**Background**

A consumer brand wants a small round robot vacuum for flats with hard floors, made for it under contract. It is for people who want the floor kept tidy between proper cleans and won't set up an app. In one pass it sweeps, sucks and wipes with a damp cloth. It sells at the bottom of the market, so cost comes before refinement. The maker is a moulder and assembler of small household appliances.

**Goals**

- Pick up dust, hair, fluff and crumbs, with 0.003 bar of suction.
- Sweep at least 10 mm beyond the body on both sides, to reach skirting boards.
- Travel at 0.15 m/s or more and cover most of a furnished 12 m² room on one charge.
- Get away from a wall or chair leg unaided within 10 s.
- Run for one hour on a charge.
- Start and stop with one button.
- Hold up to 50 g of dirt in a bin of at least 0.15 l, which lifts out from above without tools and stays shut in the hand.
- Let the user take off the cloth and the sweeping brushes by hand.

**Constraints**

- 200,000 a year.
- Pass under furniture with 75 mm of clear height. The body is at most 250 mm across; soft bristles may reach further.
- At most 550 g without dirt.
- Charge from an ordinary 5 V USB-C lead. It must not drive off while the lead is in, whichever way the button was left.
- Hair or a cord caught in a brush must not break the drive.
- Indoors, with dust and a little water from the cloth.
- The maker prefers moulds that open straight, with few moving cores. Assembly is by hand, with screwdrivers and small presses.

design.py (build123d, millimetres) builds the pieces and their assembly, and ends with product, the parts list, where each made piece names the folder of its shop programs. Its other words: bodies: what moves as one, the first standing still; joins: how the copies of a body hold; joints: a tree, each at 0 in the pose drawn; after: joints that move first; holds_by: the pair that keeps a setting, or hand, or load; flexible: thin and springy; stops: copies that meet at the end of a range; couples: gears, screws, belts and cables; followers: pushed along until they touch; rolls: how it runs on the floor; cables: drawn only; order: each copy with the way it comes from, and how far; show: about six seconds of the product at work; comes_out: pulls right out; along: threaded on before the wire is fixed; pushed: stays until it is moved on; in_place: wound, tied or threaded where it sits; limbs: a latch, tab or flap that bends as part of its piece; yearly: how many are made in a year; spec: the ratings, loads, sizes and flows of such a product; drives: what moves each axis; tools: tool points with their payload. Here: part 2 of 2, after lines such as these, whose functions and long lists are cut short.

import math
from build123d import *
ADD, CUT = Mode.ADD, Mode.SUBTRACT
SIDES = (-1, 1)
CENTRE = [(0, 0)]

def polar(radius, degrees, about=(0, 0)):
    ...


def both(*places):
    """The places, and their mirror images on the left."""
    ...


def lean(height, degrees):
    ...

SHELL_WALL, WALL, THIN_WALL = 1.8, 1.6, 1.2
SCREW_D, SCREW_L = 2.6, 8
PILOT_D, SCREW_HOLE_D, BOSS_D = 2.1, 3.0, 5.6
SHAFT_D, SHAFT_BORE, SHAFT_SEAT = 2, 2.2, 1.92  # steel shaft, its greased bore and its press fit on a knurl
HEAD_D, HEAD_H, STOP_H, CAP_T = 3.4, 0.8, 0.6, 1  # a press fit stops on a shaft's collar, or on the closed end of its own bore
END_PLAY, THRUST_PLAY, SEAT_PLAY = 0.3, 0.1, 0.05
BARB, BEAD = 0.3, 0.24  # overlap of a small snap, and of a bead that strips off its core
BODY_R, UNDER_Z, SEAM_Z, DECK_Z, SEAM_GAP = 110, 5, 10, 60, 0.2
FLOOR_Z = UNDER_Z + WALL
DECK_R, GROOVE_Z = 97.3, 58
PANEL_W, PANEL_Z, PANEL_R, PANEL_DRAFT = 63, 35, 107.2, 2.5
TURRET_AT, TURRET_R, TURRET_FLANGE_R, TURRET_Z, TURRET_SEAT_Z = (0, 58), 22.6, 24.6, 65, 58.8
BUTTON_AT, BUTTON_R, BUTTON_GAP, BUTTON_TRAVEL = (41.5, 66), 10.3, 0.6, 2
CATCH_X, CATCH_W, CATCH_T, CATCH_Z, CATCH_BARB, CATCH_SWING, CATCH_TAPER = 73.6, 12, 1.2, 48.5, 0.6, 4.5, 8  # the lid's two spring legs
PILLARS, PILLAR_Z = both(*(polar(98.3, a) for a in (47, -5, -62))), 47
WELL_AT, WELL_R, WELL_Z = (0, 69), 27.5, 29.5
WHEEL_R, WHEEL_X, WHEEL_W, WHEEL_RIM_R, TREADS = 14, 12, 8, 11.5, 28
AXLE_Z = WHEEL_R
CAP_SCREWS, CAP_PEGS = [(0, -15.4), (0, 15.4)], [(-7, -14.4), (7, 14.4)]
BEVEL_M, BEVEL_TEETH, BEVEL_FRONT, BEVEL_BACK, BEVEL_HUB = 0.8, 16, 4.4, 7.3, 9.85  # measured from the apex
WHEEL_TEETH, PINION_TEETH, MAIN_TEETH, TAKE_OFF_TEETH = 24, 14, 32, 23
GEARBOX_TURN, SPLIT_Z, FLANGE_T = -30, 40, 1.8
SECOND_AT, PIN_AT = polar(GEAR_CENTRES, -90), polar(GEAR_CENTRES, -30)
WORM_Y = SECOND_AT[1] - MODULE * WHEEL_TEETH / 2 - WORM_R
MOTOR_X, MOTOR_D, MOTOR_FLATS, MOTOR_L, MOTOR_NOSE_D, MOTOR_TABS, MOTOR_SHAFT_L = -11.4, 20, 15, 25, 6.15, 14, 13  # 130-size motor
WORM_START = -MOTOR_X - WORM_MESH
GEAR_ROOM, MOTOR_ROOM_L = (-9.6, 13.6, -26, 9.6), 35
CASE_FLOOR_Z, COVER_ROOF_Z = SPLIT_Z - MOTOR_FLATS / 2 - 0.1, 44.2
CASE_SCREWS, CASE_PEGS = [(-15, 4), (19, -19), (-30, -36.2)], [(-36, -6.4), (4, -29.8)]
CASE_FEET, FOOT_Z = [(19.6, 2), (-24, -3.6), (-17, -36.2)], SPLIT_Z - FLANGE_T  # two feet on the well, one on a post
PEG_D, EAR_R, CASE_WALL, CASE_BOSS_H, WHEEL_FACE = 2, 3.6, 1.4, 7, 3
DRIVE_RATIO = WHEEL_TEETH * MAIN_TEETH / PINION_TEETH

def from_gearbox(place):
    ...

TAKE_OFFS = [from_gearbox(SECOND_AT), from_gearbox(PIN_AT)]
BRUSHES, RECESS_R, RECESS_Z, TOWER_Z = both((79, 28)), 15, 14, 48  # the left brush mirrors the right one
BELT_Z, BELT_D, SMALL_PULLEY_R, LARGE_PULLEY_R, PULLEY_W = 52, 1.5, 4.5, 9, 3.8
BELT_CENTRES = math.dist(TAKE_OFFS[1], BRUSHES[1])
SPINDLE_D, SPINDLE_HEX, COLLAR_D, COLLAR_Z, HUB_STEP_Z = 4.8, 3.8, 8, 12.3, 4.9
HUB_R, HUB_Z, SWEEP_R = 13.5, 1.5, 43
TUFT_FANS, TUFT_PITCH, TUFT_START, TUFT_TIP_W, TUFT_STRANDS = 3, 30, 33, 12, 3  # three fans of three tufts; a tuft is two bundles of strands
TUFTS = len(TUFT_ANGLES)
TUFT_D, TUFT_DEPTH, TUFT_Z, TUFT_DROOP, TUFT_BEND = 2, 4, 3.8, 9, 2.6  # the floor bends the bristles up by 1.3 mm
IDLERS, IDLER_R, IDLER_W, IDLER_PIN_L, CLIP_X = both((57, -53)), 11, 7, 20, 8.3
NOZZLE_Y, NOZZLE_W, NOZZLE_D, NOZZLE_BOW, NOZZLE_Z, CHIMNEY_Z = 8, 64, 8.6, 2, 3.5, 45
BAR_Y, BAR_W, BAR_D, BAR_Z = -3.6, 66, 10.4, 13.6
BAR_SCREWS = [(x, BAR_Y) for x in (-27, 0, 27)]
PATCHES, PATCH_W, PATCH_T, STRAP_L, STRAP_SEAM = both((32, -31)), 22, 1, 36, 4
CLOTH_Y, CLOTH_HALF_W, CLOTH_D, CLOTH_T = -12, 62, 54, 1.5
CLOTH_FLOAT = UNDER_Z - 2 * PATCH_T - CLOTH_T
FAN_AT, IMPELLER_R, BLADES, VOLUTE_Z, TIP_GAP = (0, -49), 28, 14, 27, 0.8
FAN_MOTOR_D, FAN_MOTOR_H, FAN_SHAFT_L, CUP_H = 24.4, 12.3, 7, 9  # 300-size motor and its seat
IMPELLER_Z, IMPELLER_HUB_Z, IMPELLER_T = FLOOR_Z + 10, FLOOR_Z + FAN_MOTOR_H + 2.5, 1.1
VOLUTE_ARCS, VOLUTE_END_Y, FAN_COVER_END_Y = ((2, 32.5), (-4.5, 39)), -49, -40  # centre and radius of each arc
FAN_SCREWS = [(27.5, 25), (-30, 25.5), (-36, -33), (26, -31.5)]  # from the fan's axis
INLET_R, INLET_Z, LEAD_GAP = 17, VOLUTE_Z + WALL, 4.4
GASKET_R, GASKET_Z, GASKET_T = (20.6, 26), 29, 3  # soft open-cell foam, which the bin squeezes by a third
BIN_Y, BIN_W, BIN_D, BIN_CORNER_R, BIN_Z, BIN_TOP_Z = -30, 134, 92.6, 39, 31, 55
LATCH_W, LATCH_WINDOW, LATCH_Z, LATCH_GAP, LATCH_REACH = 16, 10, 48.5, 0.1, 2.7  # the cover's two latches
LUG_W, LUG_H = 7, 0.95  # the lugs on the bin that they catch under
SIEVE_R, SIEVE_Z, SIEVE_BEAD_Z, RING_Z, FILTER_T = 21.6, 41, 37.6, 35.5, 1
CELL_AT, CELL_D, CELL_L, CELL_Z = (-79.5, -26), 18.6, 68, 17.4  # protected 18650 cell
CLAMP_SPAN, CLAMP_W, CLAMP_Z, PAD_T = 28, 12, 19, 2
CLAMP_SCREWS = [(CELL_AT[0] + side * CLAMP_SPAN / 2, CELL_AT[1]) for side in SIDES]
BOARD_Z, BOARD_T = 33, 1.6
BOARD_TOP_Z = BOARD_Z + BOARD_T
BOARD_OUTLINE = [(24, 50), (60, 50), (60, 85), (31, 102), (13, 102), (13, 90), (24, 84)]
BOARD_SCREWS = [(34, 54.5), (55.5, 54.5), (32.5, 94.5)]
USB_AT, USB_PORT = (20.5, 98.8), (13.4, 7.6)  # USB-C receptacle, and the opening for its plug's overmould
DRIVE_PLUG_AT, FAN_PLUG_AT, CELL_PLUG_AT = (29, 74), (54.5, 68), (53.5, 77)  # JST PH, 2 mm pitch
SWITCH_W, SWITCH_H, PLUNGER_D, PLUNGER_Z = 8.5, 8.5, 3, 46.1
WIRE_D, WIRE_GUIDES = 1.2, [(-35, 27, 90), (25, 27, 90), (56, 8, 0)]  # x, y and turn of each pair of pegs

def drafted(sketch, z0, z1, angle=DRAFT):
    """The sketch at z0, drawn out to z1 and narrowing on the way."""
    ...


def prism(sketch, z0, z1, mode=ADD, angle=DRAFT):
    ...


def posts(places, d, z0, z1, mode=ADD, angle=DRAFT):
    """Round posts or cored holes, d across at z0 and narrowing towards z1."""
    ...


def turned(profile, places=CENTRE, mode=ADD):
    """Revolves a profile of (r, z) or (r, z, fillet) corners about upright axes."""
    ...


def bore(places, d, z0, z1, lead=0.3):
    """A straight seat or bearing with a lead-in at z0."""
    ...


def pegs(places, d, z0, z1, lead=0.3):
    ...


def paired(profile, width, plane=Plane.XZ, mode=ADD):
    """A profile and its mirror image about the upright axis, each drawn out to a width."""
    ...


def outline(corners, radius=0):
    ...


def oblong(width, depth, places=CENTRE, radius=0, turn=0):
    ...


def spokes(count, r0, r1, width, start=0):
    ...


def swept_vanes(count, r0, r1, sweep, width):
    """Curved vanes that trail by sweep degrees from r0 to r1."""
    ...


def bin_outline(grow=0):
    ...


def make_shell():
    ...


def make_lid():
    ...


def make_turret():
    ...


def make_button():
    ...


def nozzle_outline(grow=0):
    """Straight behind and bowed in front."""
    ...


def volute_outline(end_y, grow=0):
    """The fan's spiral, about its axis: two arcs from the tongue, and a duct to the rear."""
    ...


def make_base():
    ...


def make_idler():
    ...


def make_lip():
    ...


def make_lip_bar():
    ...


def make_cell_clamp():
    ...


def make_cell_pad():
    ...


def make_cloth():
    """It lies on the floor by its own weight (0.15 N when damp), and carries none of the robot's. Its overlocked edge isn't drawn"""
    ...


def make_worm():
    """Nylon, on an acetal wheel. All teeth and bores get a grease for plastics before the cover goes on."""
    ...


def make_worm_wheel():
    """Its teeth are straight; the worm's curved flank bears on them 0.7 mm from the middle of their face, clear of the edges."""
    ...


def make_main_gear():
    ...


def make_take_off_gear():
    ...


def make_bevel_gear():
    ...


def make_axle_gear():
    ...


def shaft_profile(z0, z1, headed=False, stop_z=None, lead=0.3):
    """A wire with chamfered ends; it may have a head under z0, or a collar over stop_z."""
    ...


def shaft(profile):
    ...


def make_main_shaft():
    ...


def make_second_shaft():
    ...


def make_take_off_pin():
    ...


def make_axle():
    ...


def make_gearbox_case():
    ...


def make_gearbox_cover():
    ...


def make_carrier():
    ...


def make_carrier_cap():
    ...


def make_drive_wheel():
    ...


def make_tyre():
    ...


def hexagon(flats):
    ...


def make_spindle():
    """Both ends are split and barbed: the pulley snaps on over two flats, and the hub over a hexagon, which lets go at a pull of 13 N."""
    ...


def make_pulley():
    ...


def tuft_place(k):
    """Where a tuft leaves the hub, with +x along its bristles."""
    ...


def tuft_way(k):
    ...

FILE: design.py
def make_brush_hub(drilled=True):
    r, floor_z, top = HUB_R, HUB_Z + 1.6, COLLAR_Z - 1.3
    with BuildPart() as hub:
        turned([(0, HUB_Z + 0.4), (7, HUB_Z + 0.4), (7.6, HUB_Z), (r - 0.05, HUB_Z, 0.6), (r + 0.1, top), (r - 1.2, top), (r - 1.35, floor_z), (0, floor_z)])
        for start in (-TUFT_PITCH, 0, TUFT_PITCH):
            prism(spokes(TUFT_FANS, r - TUFT_DEPTH - 1.3, r - 0.6, 3.4, start), floor_z, TUFT_Z + 2.5)
        posts(CENTRE, 7.4, floor_z, COLLAR_Z)
        prism(hexagon(SPINDLE_HEX + 0.15), COLLAR_Z, HUB_STEP_Z, CUT)
        posts(CENTRE, 5.2, COLLAR_Z, COLLAR_Z - 0.7, CUT, 45)
        posts(CENTRE, 5.2, HUB_Z, HUB_STEP_Z, CUT)
        if drilled:
            with BuildPart(mode=Mode.PRIVATE) as hole:
                turned([(0, 1), (TUFT_D / 2, 1), (TUFT_D / 2, -TUFT_DEPTH), (0, -TUFT_DEPTH - 0.3 * TUFT_D)])
            with Locations(*[tuft_place(k) * Rot(0, 90, 0) for k in range(TUFTS)]):
                add(hole.part, mode=CUT)
    return hub.part


# Fan and bin

def make_impeller():
    z, plate_z, t, shaft_end_z = IMPELLER_HUB_Z, IMPELLER_Z, IMPELLER_T, FLOOR_Z + FAN_MOTOR_H + FAN_SHAFT_L
    with BuildPart() as impeller:
        turned([(0, z), (14.4, z, 1), (15, plate_z), (IMPELLER_R, plate_z), (IMPELLER_R, plate_z + t), (16, plate_z + t), (15.4, z + t, 2), (2.6, z + t),
                (2.3, shaft_end_z + CAP_T, 0.8), (0, shaft_end_z + CAP_T)])
        prism(swept_vanes(BLADES, INLET_R + 0.6, IMPELLER_R - 0.7, 26, 1.1), plate_z + t, VOLUTE_Z - TIP_GAP)
        bore(CENTRE, SHAFT_SEAT, z, shaft_end_z)
    return impeller.part


def make_fan_cover():
    """Its flat underside shrouds the blades over their whole length."""
    top_z, inlet_top = VOLUTE_Z + WALL, INLET_Z + WALL
    with BuildPart() as cover:
        with BuildSketch(mode=Mode.PRIVATE) as plate:
            add(volute_outline(FAN_COVER_END_Y, WALL))
            with Locations(*FAN_SCREWS):
                Circle(EAR_R)
        prism(plate.sketch, VOLUTE_Z, top_z, angle=0)
        # A lip that centres it in the spiral, and a tongue that closes the gap over the leads
        with BuildPart():
            prism(volute_outline(FAN_COVER_END_Y, -0.1), VOLUTE_Z, VOLUTE_Z - 1.2, angle=0)
            prism(volute_outline(FAN_COVER_END_Y - 6, -1.1), VOLUTE_Z, VOLUTE_Z - 1.2, CUT, 0)
        prism(oblong(1.6, LEAD_GAP - 0.4, [(VOLUTE_ARCS[0][1] + 0.4, 0)]), VOLUTE_Z, FLOOR_Z + 4)
        # The gasket's seat lies between the inlet's collar and a rim on which the bin rests
        rim_r = GASKET_R[1] + 0.2
        turned([(0, top_z), (rim_r + 1.2, top_z), (rim_r + 1.1, BIN_Z), (rim_r + 0.1, BIN_Z), (rim_r, GASKET_Z), (INLET_R + 1.5, GASKET_Z), (INLET_R + 1.4, inlet_top), (0, inlet_top)])
        turned([(0, VOLUTE_Z), (INLET_R, VOLUTE_Z), (INLET_R + 0.2, inlet_top), (0, inlet_top)], mode=CUT)
        # Inlet grille
        with BuildSketch(mode=Mode.PRIVATE) as grille:
            add(swept_vanes(8, 3, INLET_R + 0.6, 55, 1.2))
            Circle(4.5)
        prism(grille.sketch, INLET_Z, inlet_top, angle=0)
        posts(FAN_SCREWS, SCREW_HOLE_D, VOLUTE_Z, top_z, CUT, 0)
    return cover.part


def make_gasket():
    with BuildPart() as gasket:
        with BuildSketch():
            Circle(GASKET_R[1])
            Circle(GASKET_R[0], mode=CUT)
        extrude(amount=GASKET_T)
    return gasket.part


def sieve_windows(radius):
    with BuildSketch() as shape:
        Circle(radius)
        Circle(4, mode=CUT)
        add(spokes(6, 3, radius + 1, 1.4), mode=CUT)
    return shape.sketch


def latch_windows(bottom_z):
    """The opening between each latch's legs, through which the cavity forms its bar and tab."""
    places = [(0, side * (BIN_D / 2 + 2.7)) for side in SIDES]
    return drafted(oblong(LATCH_WINDOW, 6, places), BIN_TOP_Z + THIN_WALL, bottom_z, 3)


def cover_latches():
    """Each is a loop whose bar springs 0.7 mm under a square lug of the bin. A pull on the cover can't open it; a thumb draws its tab out with 6 N."""
    wall, top_z, bar_z = BIN_D / 2, BIN_TOP_Z + THIN_WALL, LATCH_Z - THRUST_PLAY
    inner, outer = wall + LATCH_GAP, wall + LATCH_GAP + THIN_WALL + 0.1
    ramp = lambda down: (inner + 0.08 + lean(down, 20), bar_z - 1 - down)
    with BuildPart() as tabs:
        paired([ramp(0), (outer - 0.2, bar_z), (wall + LATCH_REACH, bar_z - 4.5), (wall + LATCH_REACH - 0.1, bar_z - 5), ramp(4)], LATCH_W, Plane.YZ)
        add(Compound(latch_windows(bar_z - 6)), mode=Mode.INTERSECT)
    with BuildPart() as latches:
        paired([(wall - 1, top_z), (outer - 0.05, top_z), (outer, BIN_TOP_Z), (outer - 0.1, bar_z - 2.4), ramp(1.4), ramp(0), (inner, BIN_TOP_Z), (wall - 1, BIN_TOP_Z)],
               2 * LATCH_W, Plane.YZ)
        with BuildPart(mode=Mode.INTERSECT):
            for end_z in (top_z, bar_z - 3):
                prism(oblong(LATCH_W, 2 * BIN_D), BIN_TOP_Z, end_z, angle=2)
        add(latch_windows(bar_z), mode=CUT)
        add(tabs.part)
    return latches.part


def make_bin():
    w, floor_z = THIN_WALL, BIN_Z + THIN_WALL
    with BuildPart() as bin_:
        prism(bin_outline(), BIN_TOP_Z, BIN_Z, angle=1)
        fillet(bin_.edges().group_by(Axis.Z)[0], 1.2)
        prism(oblong(LUG_W, BIN_D + 2 * LUG_H, [(0, BIN_Y)]), BIN_TOP_Z, LATCH_Z)
        prism(bin_outline(-w), BIN_TOP_Z, floor_z, CUT, 1)
        # The nozzle reaches down to the floor, and goes on as a chimney so that dust can't fall back
        prism(nozzle_outline(), BIN_Z, NOZZLE_Z)
        prism(nozzle_outline(0.1), floor_z, CHIMNEY_Z)
        prism(nozzle_outline(-1.05), CHIMNEY_Z, NOZZLE_Z, CUT)
        # The outlet is a raised sieve, on which the filter lies
        turned([(0, floor_z), (SIEVE_R + BEAD + 0.1, floor_z), (SIEVE_R + BEAD, RING_Z - 0.5), (SIEVE_R, RING_Z + 0.8), (SIEVE_R, SIEVE_BEAD_Z - BEAD),
                (SIEVE_R + BEAD, SIEVE_BEAD_Z), (SIEVE_R, SIEVE_Z), (0, SIEVE_Z)], [FAN_AT])
        posts([FAN_AT], 2 * (SIEVE_R - w), BIN_Z, SIEVE_Z - w, CUT)
        prism(Pos(*FAN_AT) * sieve_windows(SIEVE_R - 2.6), SIEVE_Z - w, SIEVE_Z, CUT, 0)
    return bin_.part


def make_filter():
    with BuildPart() as cloth:
        with BuildSketch():
            Circle(SIEVE_R - 0.4)
        extrude(amount=FILTER_T)
    return cloth.part


def make_filter_ring():
    r, z, under_z = SIEVE_R + BEAD + 0.2, SIEVE_BEAD_Z, SIEVE_Z + 0.85 * FILTER_T
    with BuildPart() as ring:
        posts(CENTRE, 2 * (r + 1.1), RING_Z, under_z + THIN_WALL)
        posts(CENTRE, 2 * r, RING_Z, under_z, CUT)
        # Three barbs spring under the sieve's bead
        with BuildPart():
            turned([(r + 0.1, z + 0.3), (SIEVE_R, z - BEAD), (SIEVE_R, z - 0.7), (r + 0.1, RING_Z)])
            prism(spokes(3, r - 2, r + 2, 6), RING_Z, SIEVE_Z, Mode.INTERSECT, 0)
        prism(sieve_windows(SIEVE_R - 2.6), under_z, under_z + THIN_WALL, CUT, 0)
    return ring.part


def make_bin_cover():
    w, top_z, grips, skirt = THIN_WALL, BIN_TOP_Z + THIN_WALL, both((12, BIN_Y + 12)), -THIN_WALL - 0.25
    with BuildPart() as cover:
        prism(bin_outline(skirt), BIN_TOP_Z, BIN_TOP_Z - 3.5)
        chamfer(cover.edges().group_by(Axis.Z)[0], 0.4)
        prism(bin_outline(skirt - w), BIN_TOP_Z - 3.5, BIN_TOP_Z, CUT, 1)
        prism(bin_outline(), BIN_TOP_Z, top_z, angle=2)
        with Locations((0, BIN_Y)):
            add(latch_windows(BIN_TOP_Z), mode=CUT)
            add(cover_latches())
        # Two hollows for finger and thumb
        prism(oblong(14 + 2 * w, 22 + 2 * w, grips, 5 + w), BIN_TOP_Z, top_z - 7 - w, angle=2)
        prism(oblong(14, 22, grips, 5), top_z, top_z - 7, CUT, 2)
    return cover.part


def make_board():
    with BuildPart() as board:
        with BuildSketch():
            add(outline(BOARD_OUTLINE))
            with Locations(*BOARD_SCREWS):
                Circle(SCREW_HOLE_D / 2, mode=CUT)
        extrude(amount=BOARD_T)
    return board.part


# Bought parts

def make_screw():
    r = SCREW_D / 2
    with BuildPart() as screw:
        turned([(0, -SCREW_L), (0.25, -SCREW_L), (r, 2.1 - SCREW_L), (r, 0), (2.45, 0), (2.45, 1.25), (1.65, 2.15), (0, 2.15)])
        for turn in (0, 90):
            prism(oblong(2.6, 0.6, turn=turn), 2.15, 1, CUT, 0)
    return screw.part


def make_drive_motor():
    with BuildPart() as motor:
        with BuildSketch():
            Circle(MOTOR_D / 2)
            Rectangle(MOTOR_D, MOTOR_FLATS, mode=Mode.INTERSECT)
        extrude(amount=-MOTOR_L)
        posts(CENTRE, MOTOR_NOSE_D, 0, 1.7, angle=0)
        posts(CENTRE, 10, -MOTOR_L, -MOTOR_L - 2, angle=0)
        prism(oblong(0.4, 2, both((MOTOR_TABS / 2, 0))), -MOTOR_L, -MOTOR_L - 2, angle=0)
        turned([(0, -MOTOR_L), (1.03, -MOTOR_L), (1.03, -18.5), (6.6, -18.5), (6.6, -3.5), (1.03, -3.5), (1.03, 1.7), (0, 1.7)], mode=CUT)
    return motor.part


def make_drive_rotor():
    with BuildPart() as rotor:
        turned([(0, 0.2 - MOTOR_L), (1, 0.2 - MOTOR_L), (1, -18.3), (6.2, -18.3), (6.2, -3.7), (1, -3.7), (1, MOTOR_SHAFT_L - 0.3), (0.7, MOTOR_SHAFT_L), (0, MOTOR_SHAFT_L)])
    return rotor.part


def make_fan_motor():
    r, h = FAN_MOTOR_D / 2, FAN_MOTOR_H
    with BuildPart() as motor:
        turned([(0, 0), (r, 0, 0.4), (r, h, 0.8), (3.2, h), (3.2, h + 1.6), (1.03, h + 1.6), (1.03, h - 1.5), (9.4, h - 1.5), (9.4, 3), (1.03, 3), (1.03, 1), (0, 1)])
        prism(oblong(2, 0.4, [(r + 0.8, side * 0.9) for side in SIDES]), 0.6, 2, angle=0)
    return motor.part


def make_fan_rotor():
    h, end = FAN_MOTOR_H, FAN_MOTOR_H + FAN_SHAFT_L
    with BuildPart() as rotor:
        turned([(0, 1.2), (1, 1.2), (1, 3.2), (9, 3.2), (9, h - 1.7), (1, h - 1.7), (1, end - 0.3), (0.7, end), (0, end)])
    return rotor.part


def make_belt():
    r0, r1 = SMALL_PULLEY_R, LARGE_PULLEY_R
    leaves = 90 + math.degrees(math.asin((r1 - r0) / BELT_CENTRES))
    with BuildPart() as belt:
        with BuildLine() as path:
            Line(polar(r1, leaves, (BELT_CENTRES, 0)), polar(r0, leaves))
            CenterArc((0, 0), r0, leaves, 360 - 2 * leaves)
            Line(polar(r0, -leaves), polar(r1, -leaves, (BELT_CENTRES, 0)))
            CenterArc((BELT_CENTRES, 0), r1, -leaves, 2 * leaves)
        with BuildSketch(Plane(path.wire() @ 0, z_dir=path.wire() % 0)):
            Circle(BELT_D / 2)
        sweep(path=path.wire())
    return belt.part


def make_tuft():
    length, root_w, parts_at, gap = SWEEP_R - HUB_R, TUFT_D, 0.3, 0.02
    pitch = (0.5 - gap) / TUFT_STRANDS
    at = lambda along, across: (along * length, across * (root_w + along * (TUFT_TIP_W - root_w)))
    half = []
    for k in range(TUFT_STRANDS):
        inner, outer = 2 * gap + k * pitch, gap + (k + 1) * pitch
        half += [at(parts_at, inner), at(1, inner), at(1, outer), at(parts_at, outer) if k < TUFT_STRANDS - 1 else at(0, 0.45)]
    with BuildPart() as tuft:
        extrude(Rot(0, -TUFT_BEND, 0) * outline([*half, *[(x, -y) for x, y in half[::-1]]]), 0.45, both=True)
        with Locations((0.5 - TUFT_DEPTH / 2, 0, 0)):
            Cylinder(TUFT_D / 2 + 0.05, TUFT_DEPTH + 1, rotation=(0, 90, 0))
    return tuft.part


def make_idler_pin():
    return shaft(shaft_profile(0, IDLER_PIN_L, lead=0.2))


def make_cell():
    with BuildPart() as cell:
        turned([(0, -CELL_L / 2), (CELL_D / 2, -CELL_L / 2, 0.8), (CELL_D / 2, CELL_L / 2, 0.8), (0, CELL_L / 2)])
    return cell.part


def make_patch():
    with BuildPart() as patch:
        extrude(oblong(PATCH_W, PATCH_W, radius=1), PATCH_T)
    return patch.part


def make_loop_strap():
    """Soft loop tape, sewn to the cloth at both ends. Its slack middle clings to the hook patch and tows the cloth, which is free to rise by CLOTH_FLOAT."""
    under = [(-STRAP_L / 2, 0), (STRAP_SEAM - STRAP_L / 2, 0), (-PATCH_W / 2, CLOTH_FLOAT)]
    under += [(-y, z) for y, z in under[::-1]]
    with BuildPart() as strap:
        with BuildSketch(Plane.YZ):
            add(outline([*under, *[(y, z + PATCH_T) for y, z in under[::-1]]]))
        extrude(amount=PATCH_W / 2, both=True)
    return strap.part


def make_switch():
    with BuildPart() as switch:
        extrude(oblong(SWITCH_W, SWITCH_W), SWITCH_H)
        prism(oblong(4.2, 4.2), SWITCH_H, SWITCH_H - 1, CUT, 0)
        prism(oblong(5.2, 5.2), SWITCH_H - 1, SWITCH_H - 5, CUT, 0)
    return switch.part


def make_plunger():
    shoulder = PLUNGER_Z - BOARD_TOP_Z
    with BuildPart() as plunger:
        prism(oblong(5, 5), SWITCH_H - 5 + BUTTON_TRAVEL, SWITCH_H - 1, angle=0)
        prism(oblong(4, 4), SWITCH_H - 1, shoulder, angle=0)
        pegs(CENTRE, PLUNGER_D, shoulder, shoulder + 2.8)
    return plunger.part


def make_usb_socket():
    with BuildPart() as socket:
        with BuildSketch(Plane.XZ.offset(3.1)):
            with Locations((0, 1.6)):
                RectangleRounded(8.94, 3.2, 1.3)
        extrude(amount=-6.8)
        with BuildSketch(Plane.XZ.offset(2.4)):
            with Locations((0, 1.6)):
                RectangleRounded(8.34, 2.56, 1.1)
                Rectangle(6.7, 0.7, mode=CUT)
        extrude(amount=-6.2, mode=CUT)
    return socket.part


def make_socket(ways):
    with BuildPart() as socket:
        extrude(oblong(2 * ways + 1.9, 4.5), 6)
        prism(oblong(2 * ways + 0.9, 3.4), 6, 1.5, CUT, 0)
        prism(oblong(1.1, 2, [(0, 2)]), 6, 2, CUT, 0)
    return socket.part


def make_plug(ways):
    with BuildPart() as plug:
        prism(oblong(2 * ways + 0.94, 3.44), 1.5, 6, angle=0)
        prism(oblong(2 * ways + 1.8, 4.4), 6, 8, angle=0)
        prism(oblong(0.9, 1, [(0, 1.7)]), 2.5, 6, angle=0)
    return plug.part


if __name__ == "__main__":
    gearbox = Pos(*WELL_AT) * Rot(0, 0, GEARBOX_TURN)
    motor = gearbox * Plane((MOTOR_X, WORM_Y, SPLIT_Z), x_dir=(0, 1, 0), z_dir=(1, 0, 0)).location
    carrier, fan, board = Pos(*WELL_AT), Pos(*FAN_AT), Pos(0, 0, BOARD_TOP_Z)
    apex = Pos(*WELL_AT, AXLE_Z)
    wheels = [apex * Rot(0, side * 90, 0) * Pos(0, 0, WHEEL_X) for side in SIDES]
    brushes = [Pos(*at) * Rot(0, 0, 90 - side * (90 - TUFT_START)) for side, at in zip(SIDES, BRUSHES)]
    belts = [Pos(*a, BELT_Z) * Rot(0, 0, math.degrees(math.atan2(b[1] - a[1], b[0] - a[0]))) for a, b in zip(TAKE_OFFS, BRUSHES)]
    idlers = [Pos(*at, IDLER_R) * Rot(0, 90, 0) for at in IDLERS]
    upward = Rot(180, 0, 0)
    screw, take_off, wheel, tyre, spindle, pulley = make_screw(), make_take_off_gear(), make_drive_wheel(), make_tyre(), make_spindle(), make_pulley()
    hub, tuft, belt, idler, pin, patch = make_brush_hub(), make_tuft(), make_belt(), make_idler(), make_idler_pin(), make_patch()
    socket, plug, strap = make_socket(2), make_plug(2), make_loop_strap()

    assembly = Compound(children=[
        Pos() * make_base(),  # Base-1
        Pos() * make_shell(),  # Shell-1
        Pos() * make_lid(),  # Lid-1
        Pos(*TURRET_AT) * make_turret(),  # Turret-1
        Pos(*BUTTON_AT) * make_button(),  # Button-1
        gearbox * make_gearbox_case(),  # Gearbox case-1
        gearbox * make_gearbox_cover(),  # Gearbox cover-1
        motor * make_drive_motor(),  # Drive motor-1
        motor * make_drive_rotor(),  # Drive rotor-1
        motor * Pos(0, 0, WORM_START) * make_worm(),  # Worm-1
        gearbox * Pos(*SECOND_AT) * make_worm_wheel(),  # Worm wheel-1
        gearbox * Pos(*SECOND_AT) * make_second_shaft(),  # Second shaft-1
        gearbox * make_main_gear(),  # Main gear-1
        gearbox * make_main_shaft(),  # Main shaft-1
        gearbox * Pos(*PIN_AT) * make_take_off_pin(),  # Take-off pin-1
        *[Pos(*at) * take_off for at in TAKE_OFFS],  # Take-off gear
        carrier * make_carrier(),  # Carrier-1
        carrier * make_carrier_cap(),  # Carrier cap-1
        apex * make_bevel_gear(),  # Bevel gear-1
        apex * Rot(0, 90, 0) * Rot(0, 0, 180 / BEVEL_TEETH) * make_axle_gear(),  # Axle gear-1
        apex * Rot(0, 90, 0) * make_axle(),  # Axle-1
        *[place * wheel for place in wheels],  # Drive wheel
        *[place * tyre for place in wheels],  # Tyre
        *[place * idler for place in idlers],  # Idler
        *[place * Pos(0, 0, -IDLER_PIN_L / 2) * pin for place in idlers],  # Idler pin
        *[place * spindle for place in brushes],  # Brush spindle
        *[place * pulley for place in brushes],  # Brush pulley
        *[place * belt for place in belts],  # Belt
        *[place * hub for place in brushes],  # Brush hub
        *[place * tuft_place(k) * tuft for place in brushes for k in range(TUFTS)],  # Tuft
        Pos() * make_lip(),  # Scraper lip-1
        Pos() * make_lip_bar(),  # Lip bar-1
        fan * Pos(0, 0, FLOOR_Z) * make_fan_motor(),  # Fan motor-1
        fan * Pos(0, 0, FLOOR_Z) * make_fan_rotor(),  # Fan rotor-1
        fan * make_impeller(),  # Impeller-1
        fan * make_fan_cover(),  # Fan cover-1
        fan * Pos(0, 0, GASKET_Z) * make_gasket(),  # Gasket-1
        Pos() * make_bin(),  # Bin-1
        fan * Pos(0, 0, SIEVE_Z) * make_filter(),  # Filter-1
        fan * make_filter_ring(),  # Filter ring-1
        Pos() * make_bin_cover(),  # Bin cover-1
        Pos(*CELL_AT, CELL_Z) * Rot(-90, 0, 0) * make_cell(),  # Cell-1
        Pos(*CELL_AT) * make_cell_clamp(),  # Cell clamp-1
        Pos(*CELL_AT, CELL_Z + CELL_D / 2 - 0.3 * PAD_T) * make_cell_pad(),  # Cell pad-1
        Pos(0, 0, BOARD_Z) * make_board(),  # Board-1
        board * Pos(*BUTTON_AT) * make_switch(),  # Switch-1
        board * Pos(*BUTTON_AT) * make_plunger(),  # Switch plunger-1
        board * Pos(*USB_AT) * make_usb_socket(),  # USB socket-1
        *[board * Pos(*at) * socket for at in (DRIVE_PLUG_AT, FAN_PLUG_AT)],  # Motor socket
        *[board * Pos(*at) * plug for at in (DRIVE_PLUG_AT, FAN_PLUG_AT)],  # Motor plug
        board * Pos(*CELL_PLUG_AT) * make_socket(3),  # Cell socket-1
        board * Pos(*CELL_PLUG_AT) * make_plug(3),  # Cell plug-1
        *[Pos(*at, UNDER_Z - PATCH_T) * patch for at in PATCHES],  # Hook patch
        *[Pos(*at, CLOTH_T) * strap for at in PATCHES],  # Loop patch
        Pos(0, CLOTH_Y) * make_cloth(),  # Mop cloth-1
        *[Pos(*at, PILLAR_Z - WALL) * upward * screw for at in PILLARS],  # Shell screw
        *[gearbox * Pos(*at, SPLIT_Z + FLANGE_T) * screw for at in CASE_SCREWS],  # Gearbox screw
        *[gearbox * Pos(*at, SPLIT_Z) * screw for at in CASE_FEET],  # Foot screw
        *[carrier * Pos(*at, AXLE_Z - FLANGE_T) * upward * screw for at in CAP_SCREWS],  # Cap screw
        *[Pos(*at, BAR_Z + WALL) * screw for at in BAR_SCREWS],  # Bar screw

        *[fan * Pos(*at, VOLUTE_Z + WALL) * screw for at in FAN_SCREWS],  # Fan screw
        *[Pos(*at, CLAMP_Z + WALL) * screw for at in CLAMP_SCREWS],  # Clamp screw
        *[board * Pos(*at) * screw for at in BOARD_SCREWS],  # Board screw
    ])

UP, DOWN, RIGHT, LEFT, FORWARD = [0, 0, 1], [0, 0, -1], [1, 0, 0], [-1, 0, 0], [0, 1, 0]
MOTOR_WAY = [*polar(1, GEARBOX_TURN), 0]
MOTOR_RPM, FAN_RPM = 7500, 9000
WHITE, BLACK, NATURAL, SMOKE = "#f1f1f3 plastic", "#17171a plastic", "#f4f2ea plastic", "#b9bdc8 plastic"
DRIVE_MOTOR = "brushed DC motor, 130 size, 3.7 V 1.3 W, 7500 rpm, with knurled shaft and 100 nF suppressor"
FAN_MOTOR = "brushed DC motor, 300 size, 3.7 V 1.5 W, 9000 rpm, with knurled shaft and 100 nF suppressor"
SWITCH = "latching push switch 8.5 x 8.5 with return spring, 30 V 0.3 A"
HOOK_AND_LOOP = "hook-and-loop tape 22 wide: a self-adhesive hook patch of 22 and a soft loop strap of 37"
CATCHES = {"left catch": CATCH_SWING, "right catch": CATCH_SWING}
SCREWS = {"Shell screw": PILLARS, "Gearbox screw": CASE_SCREWS, "Foot screw": CASE_FEET, "Cap screw": CAP_SCREWS, "Bar screw": BAR_SCREWS,
          "Fan screw": FAN_SCREWS, "Clamp screw": CLAMP_SCREWS, "Board screw": BOARD_SCREWS}


def copies(name, count=2, first=1):
    return [f"{name}-{k}" for k in range(first, first + count)]


def screws(name):
    return copies(name, len(SCREWS[name]))


def made(material, finish, *names):
    return {name: {"folder": name.lower().replace(" ", "_").replace("-", "_"), "material": material, "finish": finish} for name in names}


def put(names, way=None, travel=60):
    return {"put": names if isinstance(names, list) else [names], **({"from": way, "travel": travel} if way else {})}


def hinge(name, at, axis, on="frame"):
    return {"name": name, "type": "hinge", "on": on, "moves": name, "at": list(at), "axis": axis}


def brush_steps(n):
    """Each tuft is driven into its hole along its own length."""
    turn = 90 - SIDES[n] * (90 - TUFT_START)
    return [put(f"Brush hub-{n + 1}"), *[put(f"Tuft-{n * TUFTS + k + 1}", list(tuft_way(k).rotate(Axis.Z, turn)), 10) for k in range(TUFTS)]]


def leads(colours, start, way, route, plug_at):
    """Wires side by side from their terminals along a route of (x, y, z, heading), and down into their plug."""
    wires = []
    for k, (colour, terminal) in enumerate(zip(colours, start)):
        aside = k - (len(colours) - 1) / 2
        points = [["frame", [*polar(aside * (WIRE_D + 0.2), heading - 90, (x, y)), z], [*polar(1, heading), 0]] for x, y, z, heading in route]
        end = ["frame", [*polar(2 * aside, route[-1][3] - 90, plug_at), BOARD_TOP_Z + 8], DOWN]
        wires.append({"d": WIRE_D, "finish": f"{colour} plastic", "through": [["frame", list(terminal), way], *points, end]})
    return wires


product = {
    "name": "Small round robot vacuum",
    "yearly": 200000,
    "pieces": {
        **made("ABS", WHITE, "Shell", "Lid", "Turret", "Button"),
        **made("ABS", BLACK, "Base", "Gearbox case", "Gearbox cover", "Carrier cap", "Lip bar", "Fan cover", "Cell clamp"),
        **made("acetal (POM)", NATURAL, "Worm wheel", "Main gear", "Take-off gear", "Bevel gear", "Axle gear", "Brush spindle"),
        **made("acetal (POM)", BLACK, "Brush pulley", "Carrier"),
        **made("PA6", NATURAL, "Worm"),
        **made("PP", BLACK, "Drive wheel", "Idler", "Brush hub"),
        **made("PP", SMOKE, "Bin", "Bin cover", "Filter ring"),
        **made("PP", NATURAL, "Impeller"),
        **made("TPE", "black rubber", "Tyre"),
        **made("TPE", "light grey rubber", "Scraper lip"),
        **made("stainless steel 304", "stainless steel", "Main shaft", "Second shaft", "Take-off pin", "Axle"),
        **made("foam", "dark grey foam", "Gasket", "Cell pad"),
        **made("felt", "white felt", "Filter"),
        **made("fabric", "light grey fabric", "Mop cloth"),
        **made("FR4", "green", "Board"),
        **{name: {"bought": f"TAPPING {SCREW_D}x{SCREW_L}"} for name in SCREWS},
        "Idler pin": {"bought": f"ISO2338 {SHAFT_D}x{IDLER_PIN_L}"},
        "Drive motor": {"bought": DRIVE_MOTOR, "finish": "zinc steel", "material": "steel", "grams": 12},
        "Drive rotor": {"bought": DRIVE_MOTOR, "finish": "steel", "material": "steel", "grams": 5},
        "Fan motor": {"bought": FAN_MOTOR, "finish": "zinc steel", "material": "steel", "grams": 15},
        "Fan rotor": {"bought": FAN_MOTOR, "finish": "steel", "material": "steel", "grams": 7},
        "Cell": {"bought": "lithium-ion battery 18650, 3.7 V 1.2 Ah, with protection board, 10k thermistor and leads", "finish": "blue plastic", "grams": 38},
        "Belt": {"bought": "round silicone belt 1.5 x 58, stretched 10%", "finish": "white rubber", "material": "silicone", "grams": 0.35},
        "Tuft": {"bought": "tuft of nylon bristles 0.2 x 34", "finish": "#353033 plastic", "material": "PA6", "grams": 0.08, "flexible": True},
        "Hook patch": {"bought": HOOK_AND_LOOP, "finish": "white fabric", "material": "fabric", "grams": 0.2},
        "Loop patch": {"bought": HOOK_AND_LOOP, "finish": "white fabric", "material": "fabric", "grams": 0.3},
        "Switch": {"bought": SWITCH, "finish": "grey plastic", "grams": 0.7},
        "Switch plunger": {"bought": SWITCH, "finish": "white plastic", "grams": 0.1},
        "USB socket": {"bought": "USB-C receptacle, 6 pins, power only, 5 V 3 A", "finish": "stainless steel", "grams": 0.6},
        "Motor socket": {"bought": "JST B2B-PH-K socket, 2 A", "finish": NATURAL, "grams": 0.15},
        "Motor plug": {"bought": "JST PHR-2 plug, 2 A", "finish": NATURAL, "grams": 0.15},
        "Cell socket": {"bought": "JST B3B-PH-K socket, 2 A", "finish": NATURAL, "grams": 0.2},
        "Cell plug": {"bought": "JST PHR-3 plug, 2 A", "finish": NATURAL, "grams": 0.2},
    },
    "bodies": {
        "frame": ["Base-1"],
        "swivel": ["Carrier-1", "Carrier cap-1", *screws("Cap screw")],
        "axle": ["Axle-1", "Axle gear-1", *copies("Drive wheel"), *copies("Tyre")],
        "main shaft": ["Main shaft-1", "Main gear-1", "Bevel gear-1"],
        "second shaft": ["Second shaft-1", "Worm wheel-1", "Take-off gear-1"],
        "take-off": ["Take-off pin-1", "Take-off gear-2"],
        "drive rotor": ["Drive rotor-1", "Worm-1"],
        "left brush": ["Brush spindle-1", "Brush pulley-1", "Brush hub-1", *copies("Tuft", TUFTS)],
        "right brush": ["Brush spindle-2", "Brush pulley-2", "Brush hub-2", *copies("Tuft", TUFTS, TUFTS + 1)],
        "left idler": ["Idler-1"],
        "right idler": ["Idler-2"],
        "fan": ["Fan rotor-1", "Impeller-1"],
        "button": ["Button-1", "Switch plunger-1"],
        "lid": ["Lid-1"],
        "bin": ["Bin-1", "Filter-1", "Filter ring-1", "Bin cover-1"],
    },
    "joins": [
        ["Turret-1", "Shell-1", "glue"], ["Gasket-1", "Fan cover-1", "glue"], ["Cell pad-1", "Cell clamp-1", "glue"],
        *[[a, b, "press"] for a, b in (
            ("Worm-1", "Drive rotor-1"), ("Worm wheel-1", "Second shaft-1"), ("Take-off gear-1", "Second shaft-1"), ("Take-off gear-2", "Take-off pin-1"),
            ("Main gear-1", "Main shaft-1"), ("Bevel gear-1", "Main shaft-1"), ("Axle gear-1", "Axle-1"), ("Drive wheel-1", "Axle-1"), ("Drive wheel-2", "Axle-1"),
            ("Tyre-1", "Drive wheel-1"), ("Tyre-2", "Drive wheel-2"), ("Fan motor-1", "Base-1"), ("Impeller-1", "Fan rotor-1"),
            ("Button-1", "Switch plunger-1"), ("Motor plug-1", "Motor socket-1"), ("Motor plug-2", "Motor socket-2"), ("Cell plug-1", "Cell socket-1"))],
        ["Fan motor-1", "Base-1", "snap"], ["Filter ring-1", "Bin-1", "snap"], ["Bin cover-1", "Bin-1", "snap"],
        *[[f"{piece}-{n}", f"Brush spindle-{n}", "snap"] for piece in ("Brush pulley", "Brush hub") for n in (1, 2)],
        # Each tuft is folded round a wire anchor that bites into the wall of its hole
        *[[f"Tuft-{k + 1}", f"Brush hub-{k // TUFTS + 1}", "press"] for k in range(2 * TUFTS)],
        *[[pin, "Base-1", "snap"] for pin in copies("Idler pin")],
        *[[part, "Board-1", "solder"] for part in ("Switch-1", "USB socket-1", "Cell socket-1", *copies("Motor socket"))],
        *[[patch, "Base-1", "glue"] for patch in copies("Hook patch")],
        *[[patch, "Mop cloth-1", "sew"] for patch in copies("Loop patch")],
    ],
    "joints": [
        hinge("swivel", (*WELL_AT, WELL_Z), UP),
        hinge("axle", (*WELL_AT, AXLE_Z), LEFT, "swivel"),
        hinge("main shaft", (*WELL_AT, SPLIT_Z), UP),
        hinge("second shaft", (*TAKE_OFFS[0], SPLIT_Z), DOWN),
        hinge("take-off", (*TAKE_OFFS[1], COVER_ROOF_Z), UP),
        hinge("drive rotor", (*from_gearbox((MOTOR_X, WORM_Y)), SPLIT_Z), MOTOR_WAY),
        hinge("left brush", (*BRUSHES[0], RECESS_Z), DOWN),
        hinge("right brush", (*BRUSHES[1], RECESS_Z), UP),
        hinge("left idler", (*IDLERS[0], IDLER_R), LEFT),
        hinge("right idler", (*IDLERS[1], IDLER_R), LEFT),
        hinge("fan", (*FAN_AT, IMPELLER_HUB_Z), UP),
        {"name": "button", "type": "slide", "on": "frame", "moves": "button", "at": [*BUTTON_AT, DECK_Z], "axis": DOWN, "range": [0, BUTTON_TRAVEL],
         "holds_by": ["Switch plunger-1", "Switch-1"]},
        {"name": "lid", "type": "slide", "on": "frame", "moves": "lid", "at": [0, BIN_Y, DECK_Z], "axis": UP, "range": [0, 90], "comes_out": True, "after": CATCHES,
         "holds_by": "hand"},
        {"name": "bin", "type": "slide", "on": "frame", "moves": "bin", "at": [0, BIN_Y, BIN_Z], "axis": UP, "range": [0, 65], "comes_out": True,
         "after": {**CATCHES, "lid": 90}, "holds_by": "hand"},
    ],
    "limbs": [{"name": name, "of": "Lid-1", "box": [[side * CATCH_X - 2, BIN_Y - CATCH_W, CATCH_Z - 4], [side * CATCH_X + 2, BIN_Y + CATCH_W, GROOVE_Z - 0.6]],
               "at": [side * (CATCH_X - CATCH_T / 2), BIN_Y, GROOVE_Z - 0.6], "axis": [0, side, 0], "range": [0, CATCH_SWING]} for side, name in zip(SIDES, CATCHES)],
    "stops": [*[{"joint": "button", "at": at, "between": ["Switch plunger-1", "Switch-1"]} for at in (0, BUTTON_TRAVEL)],
              {"joint": "lid", "at": 0, "between": ["Lid-1", "Shell-1"]}, {"joint": "bin", "at": 0, "between": ["Bin-1", "Base-1"]}],
    "couples": [
        {"follows": "second shaft", "drive": "drive rotor", "ratio": 1 / WHEEL_TEETH, "between": ["Worm wheel-1", "Worm-1"]},
        {"follows": "main shaft", "drive": "second shaft", "ratio": PINION_TEETH / MAIN_TEETH, "between": ["Main gear-1", "Worm wheel-1"]},
        {"follows": "take-off", "drive": "second shaft", "ratio": 1, "between": ["Take-off gear-2", "Take-off gear-1"]},
        {"follows": "left brush", "drive": "second shaft", "between": ["Brush pulley-1", "Take-off gear-1"], "belt": "Belt-1"},
        {"follows": "right brush", "drive": "take-off", "between": ["Brush pulley-2", "Take-off gear-2"], "belt": "Belt-2"},
    ],
    "followers": [{"joint": "axle", "between": ["Axle gear-1", "Bevel gear-1"], "pushed": True}],
    # The one drive motor turns the axle (137 rpm), the swivel (64 rpm when blocked) and both brushes (156 rpm); it is rated at its own shaft
    "drives": [
        {"joint": "drive rotor", "by": ["Drive motor-1", "Drive rotor-1"], "rated": 0.0009, "peak": 0.0037, "speed": 6 * MOTOR_RPM},
        {"joint": "fan", "by": ["Fan motor-1", "Fan rotor-1"], "rated": 0.001, "peak": 0.003, "speed": 6 * FAN_RPM},
    ],
    "tools": [{"on": "Bin-1", "at": [0, BIN_Y, BIN_Z], "payload_kg": 0.05}],
    "rolls": {"along": FORWARD, "wheels": [["axle", "Tyre-1"], ["axle", "Tyre-2"], ["left idler", "Idler-1"], ["right idler", "Idler-2"]], "driven_by": "axle"},
    # Rails: VBUS, 5 V 0.5 A from the USB-C socket, feeds only the charger. VBAT, 3.7 V from the protected cell through a 2 A resettable fuse, feeds
    # the drive motor (0.35 A, 1.2 A stalled) and the fan motor (0.4 A, 1.4 A at start), each through a resettable fuse of its own (holds 0.5 A, trips by 1 A).
    # One MOSFET switches both. The latching button feeds its gate, so a press cuts both drives. A voltage supervisor also stops them
    # while the USB lead is in, and from a cell voltage of 3.05 V until that is back at 3.5 V.
    # Each motor has a pair of 26 AWG wires to a 2-way plug; the cell has plus, minus and thermistor to a 3-way plug.
    "cables": [
        *leads(("black", "red"), [(*from_gearbox((MOTOR_X - MOTOR_L - 2, WORM_Y - side * MOTOR_TABS / 2)), SPLIT_Z) for side in SIDES][::-1], [-v for v in MOTOR_WAY],
               [(*from_gearbox((MOTOR_X - MOTOR_ROOM_L - 2, WORM_Y)), SPLIT_Z, 180 + GEARBOX_TURN), (-56, 82, 40, 90), (-42, 92, 40, 10), (0, 93, 42, -5),
                (19, 90, 47, -15), (DRIVE_PLUG_AT[0], DRIVE_PLUG_AT[1] + 6.5, 49, -90)], DRIVE_PLUG_AT),
        *leads(("red", "black"), [(FAN_AT[0] + FAN_MOTOR_D / 2 + 1.8, FAN_AT[1] - side * 0.9, FLOOR_Z + 1.3) for side in SIDES], RIGHT,
               [(37, FAN_AT[1], 8, 0), (53, -28, 8, 80), (56, 8, 8, 90), (50, 28, 14, 100), (54, 48, 38, 90), (FAN_PLUG_AT[0], FAN_PLUG_AT[1] - 6.8, 48.6, 90)], FAN_PLUG_AT),
        *leads(("red", "black", "yellow"), [(CELL_AT[0] + k * 2, CELL_AT[1] + CELL_L / 2, CELL_Z + 4) for k in (-1, 0, 1)], FORWARD,
               [(-68, 17, 21, 15), (-35, 27, 8, 0), (25, 27, 8, 0), (41, 40, 22, 70), (47, 56, 44, 90), (CELL_PLUG_AT[0], CELL_PLUG_AT[1] - 6.8, 50.4, 90)], CELL_PLUG_AT),
    ],
    "order": [
        {"group": "main", "steps": [put("Main shaft-1"), put("Main gear-1", UP, 20)]},
        {"group": "second", "steps": [put("Second shaft-1"), put("Worm wheel-1", DOWN, 20)]},
        {"group": "motor", "steps": [put(["Drive motor-1", "Drive rotor-1"]), put("Worm-1", MOTOR_WAY, 20)]},
        {"group": "gearbox", "steps": [put("Gearbox case-1"), put("@main", UP, 35), put("@second", UP, 20), put("@motor", UP, 25), put("Gearbox cover-1", UP, 25),
                                       put(screws("Gearbox screw"), UP, 20), put("Take-off pin-1", DOWN, 35), put("Take-off gear-1", UP, 20), put("Take-off gear-2", UP, 20)]},
        {"group": "left wheel", "steps": [put("Drive wheel-1"), put("Tyre-1", RIGHT, 15)]},
        {"group": "right wheel", "steps": [put("Drive wheel-2"), put("Tyre-2", LEFT, 15)]},
        {"group": "wheels", "steps": [put("Axle-1"), put("Axle gear-1", RIGHT, 25), put("@left wheel", LEFT, 15), put("@right wheel", RIGHT, 15)]},
        {"group": "board", "steps": [put("Board-1"), put(["USB socket-1", "Cell socket-1", *copies("Motor socket")], UP, 15), put(["Switch-1", "Switch plunger-1"], UP, 15)]},
        {"group": "clamp", "steps": [put("Cell clamp-1"), put("Cell pad-1", DOWN, 15)]},
        {"group": "top", "steps": [put("Shell-1"), put("Turret-1", UP, 15)]},
        {"group": "bin", "steps": [put("Bin-1"), put("Filter-1", UP, 25), put("Filter ring-1", UP, 25), put("Bin cover-1", UP, 15)]},
        {"group": "left brush", "steps": brush_steps(0)},
        {"group": "right brush", "steps": brush_steps(1)},
        {"group": "mop", "steps": [put("Mop cloth-1"), *[put([f"Loop patch-{n}", f"Hook patch-{n}"], UP, 10) for n in (1, 2)]]},
        *[{"group": f"idler {n}", "steps": [put(f"Idler-{n}"), put(f"Idler pin-{n}", RIGHT, 25)]} for n in (1, 2)],
        put("Base-1"), put("@gearbox", UP, 35), put(screws("Foot screw"), UP, 20),
        put("Carrier-1", DOWN, 30), put("Bevel gear-1", DOWN, 25), put("@wheels", DOWN, 30), put("Carrier cap-1", DOWN, 20), put(screws("Cap screw"), DOWN, 20),
        put(copies("Brush spindle"), DOWN, 55), put(copies("Brush pulley"), UP, 15), *[{"put": [belt], "in_place": "wound"} for belt in copies("Belt")],
        put("@idler 1", DOWN, 25), put("@idler 2", DOWN, 25), put("Scraper lip-1", UP), put("Lip bar-1", UP), put(screws("Bar screw"), UP),
        put(["Fan motor-1", "Fan rotor-1"], UP), put("Impeller-1", UP), put("Fan cover-1", UP), put(screws("Fan screw"), UP), put("Gasket-1", UP),
        put("Cell-1", UP), put("@clamp", UP), put(screws("Clamp screw"), UP),
        put("@board", UP), put(screws("Board screw"), UP), put([*copies("Motor plug"), "Cell plug-1"], UP), put("Button-1", UP),
        put("@top", UP), put(screws("Shell screw"), DOWN), put("@bin", UP, 65), put("Lid-1", UP, 20),
        put("@left brush", DOWN, 20), put("@right brush", DOWN, 20), put("@mop", DOWN, 10),
    ],
    "show": [
        {"move": {"button": BUTTON_TRAVEL}, "seconds": 0.4},
        {"move": {"drive rotor": 720 * DRIVE_RATIO, "fan": 3600}, "seconds": 2, "steady": True},
        {"move": {"swivel": 360, "drive rotor": 1080 * DRIVE_RATIO, "fan": 5400}, "seconds": 1.2, "steady": True},
        {"move": {"drive rotor": 1440 * DRIVE_RATIO, "fan": 7200}, "seconds": 1, "steady": True},
        {"move": {"button": 0}, "seconds": 0.3},
        {"move": CATCHES, "seconds": 0.1},
        {"move": {"lid": 90}, "seconds": 0.7},
        {"move": {"bin": 65}, "seconds": 0.8},
    ],
    "spec": {
        "size": [None, None, TURRET_Z],
        "grams": 440,
        "volts": 3.7, "watts": 2.8, "run_hours": 1,
        "flows": [{"of": "air", "bar": 0.003, "in": [0, NOZZLE_Y - 1, NOZZLE_Z + 1], "out": [0, -PANEL_R + 1.4, PANEL_Z + 6], "bore": 3}],
    },
}
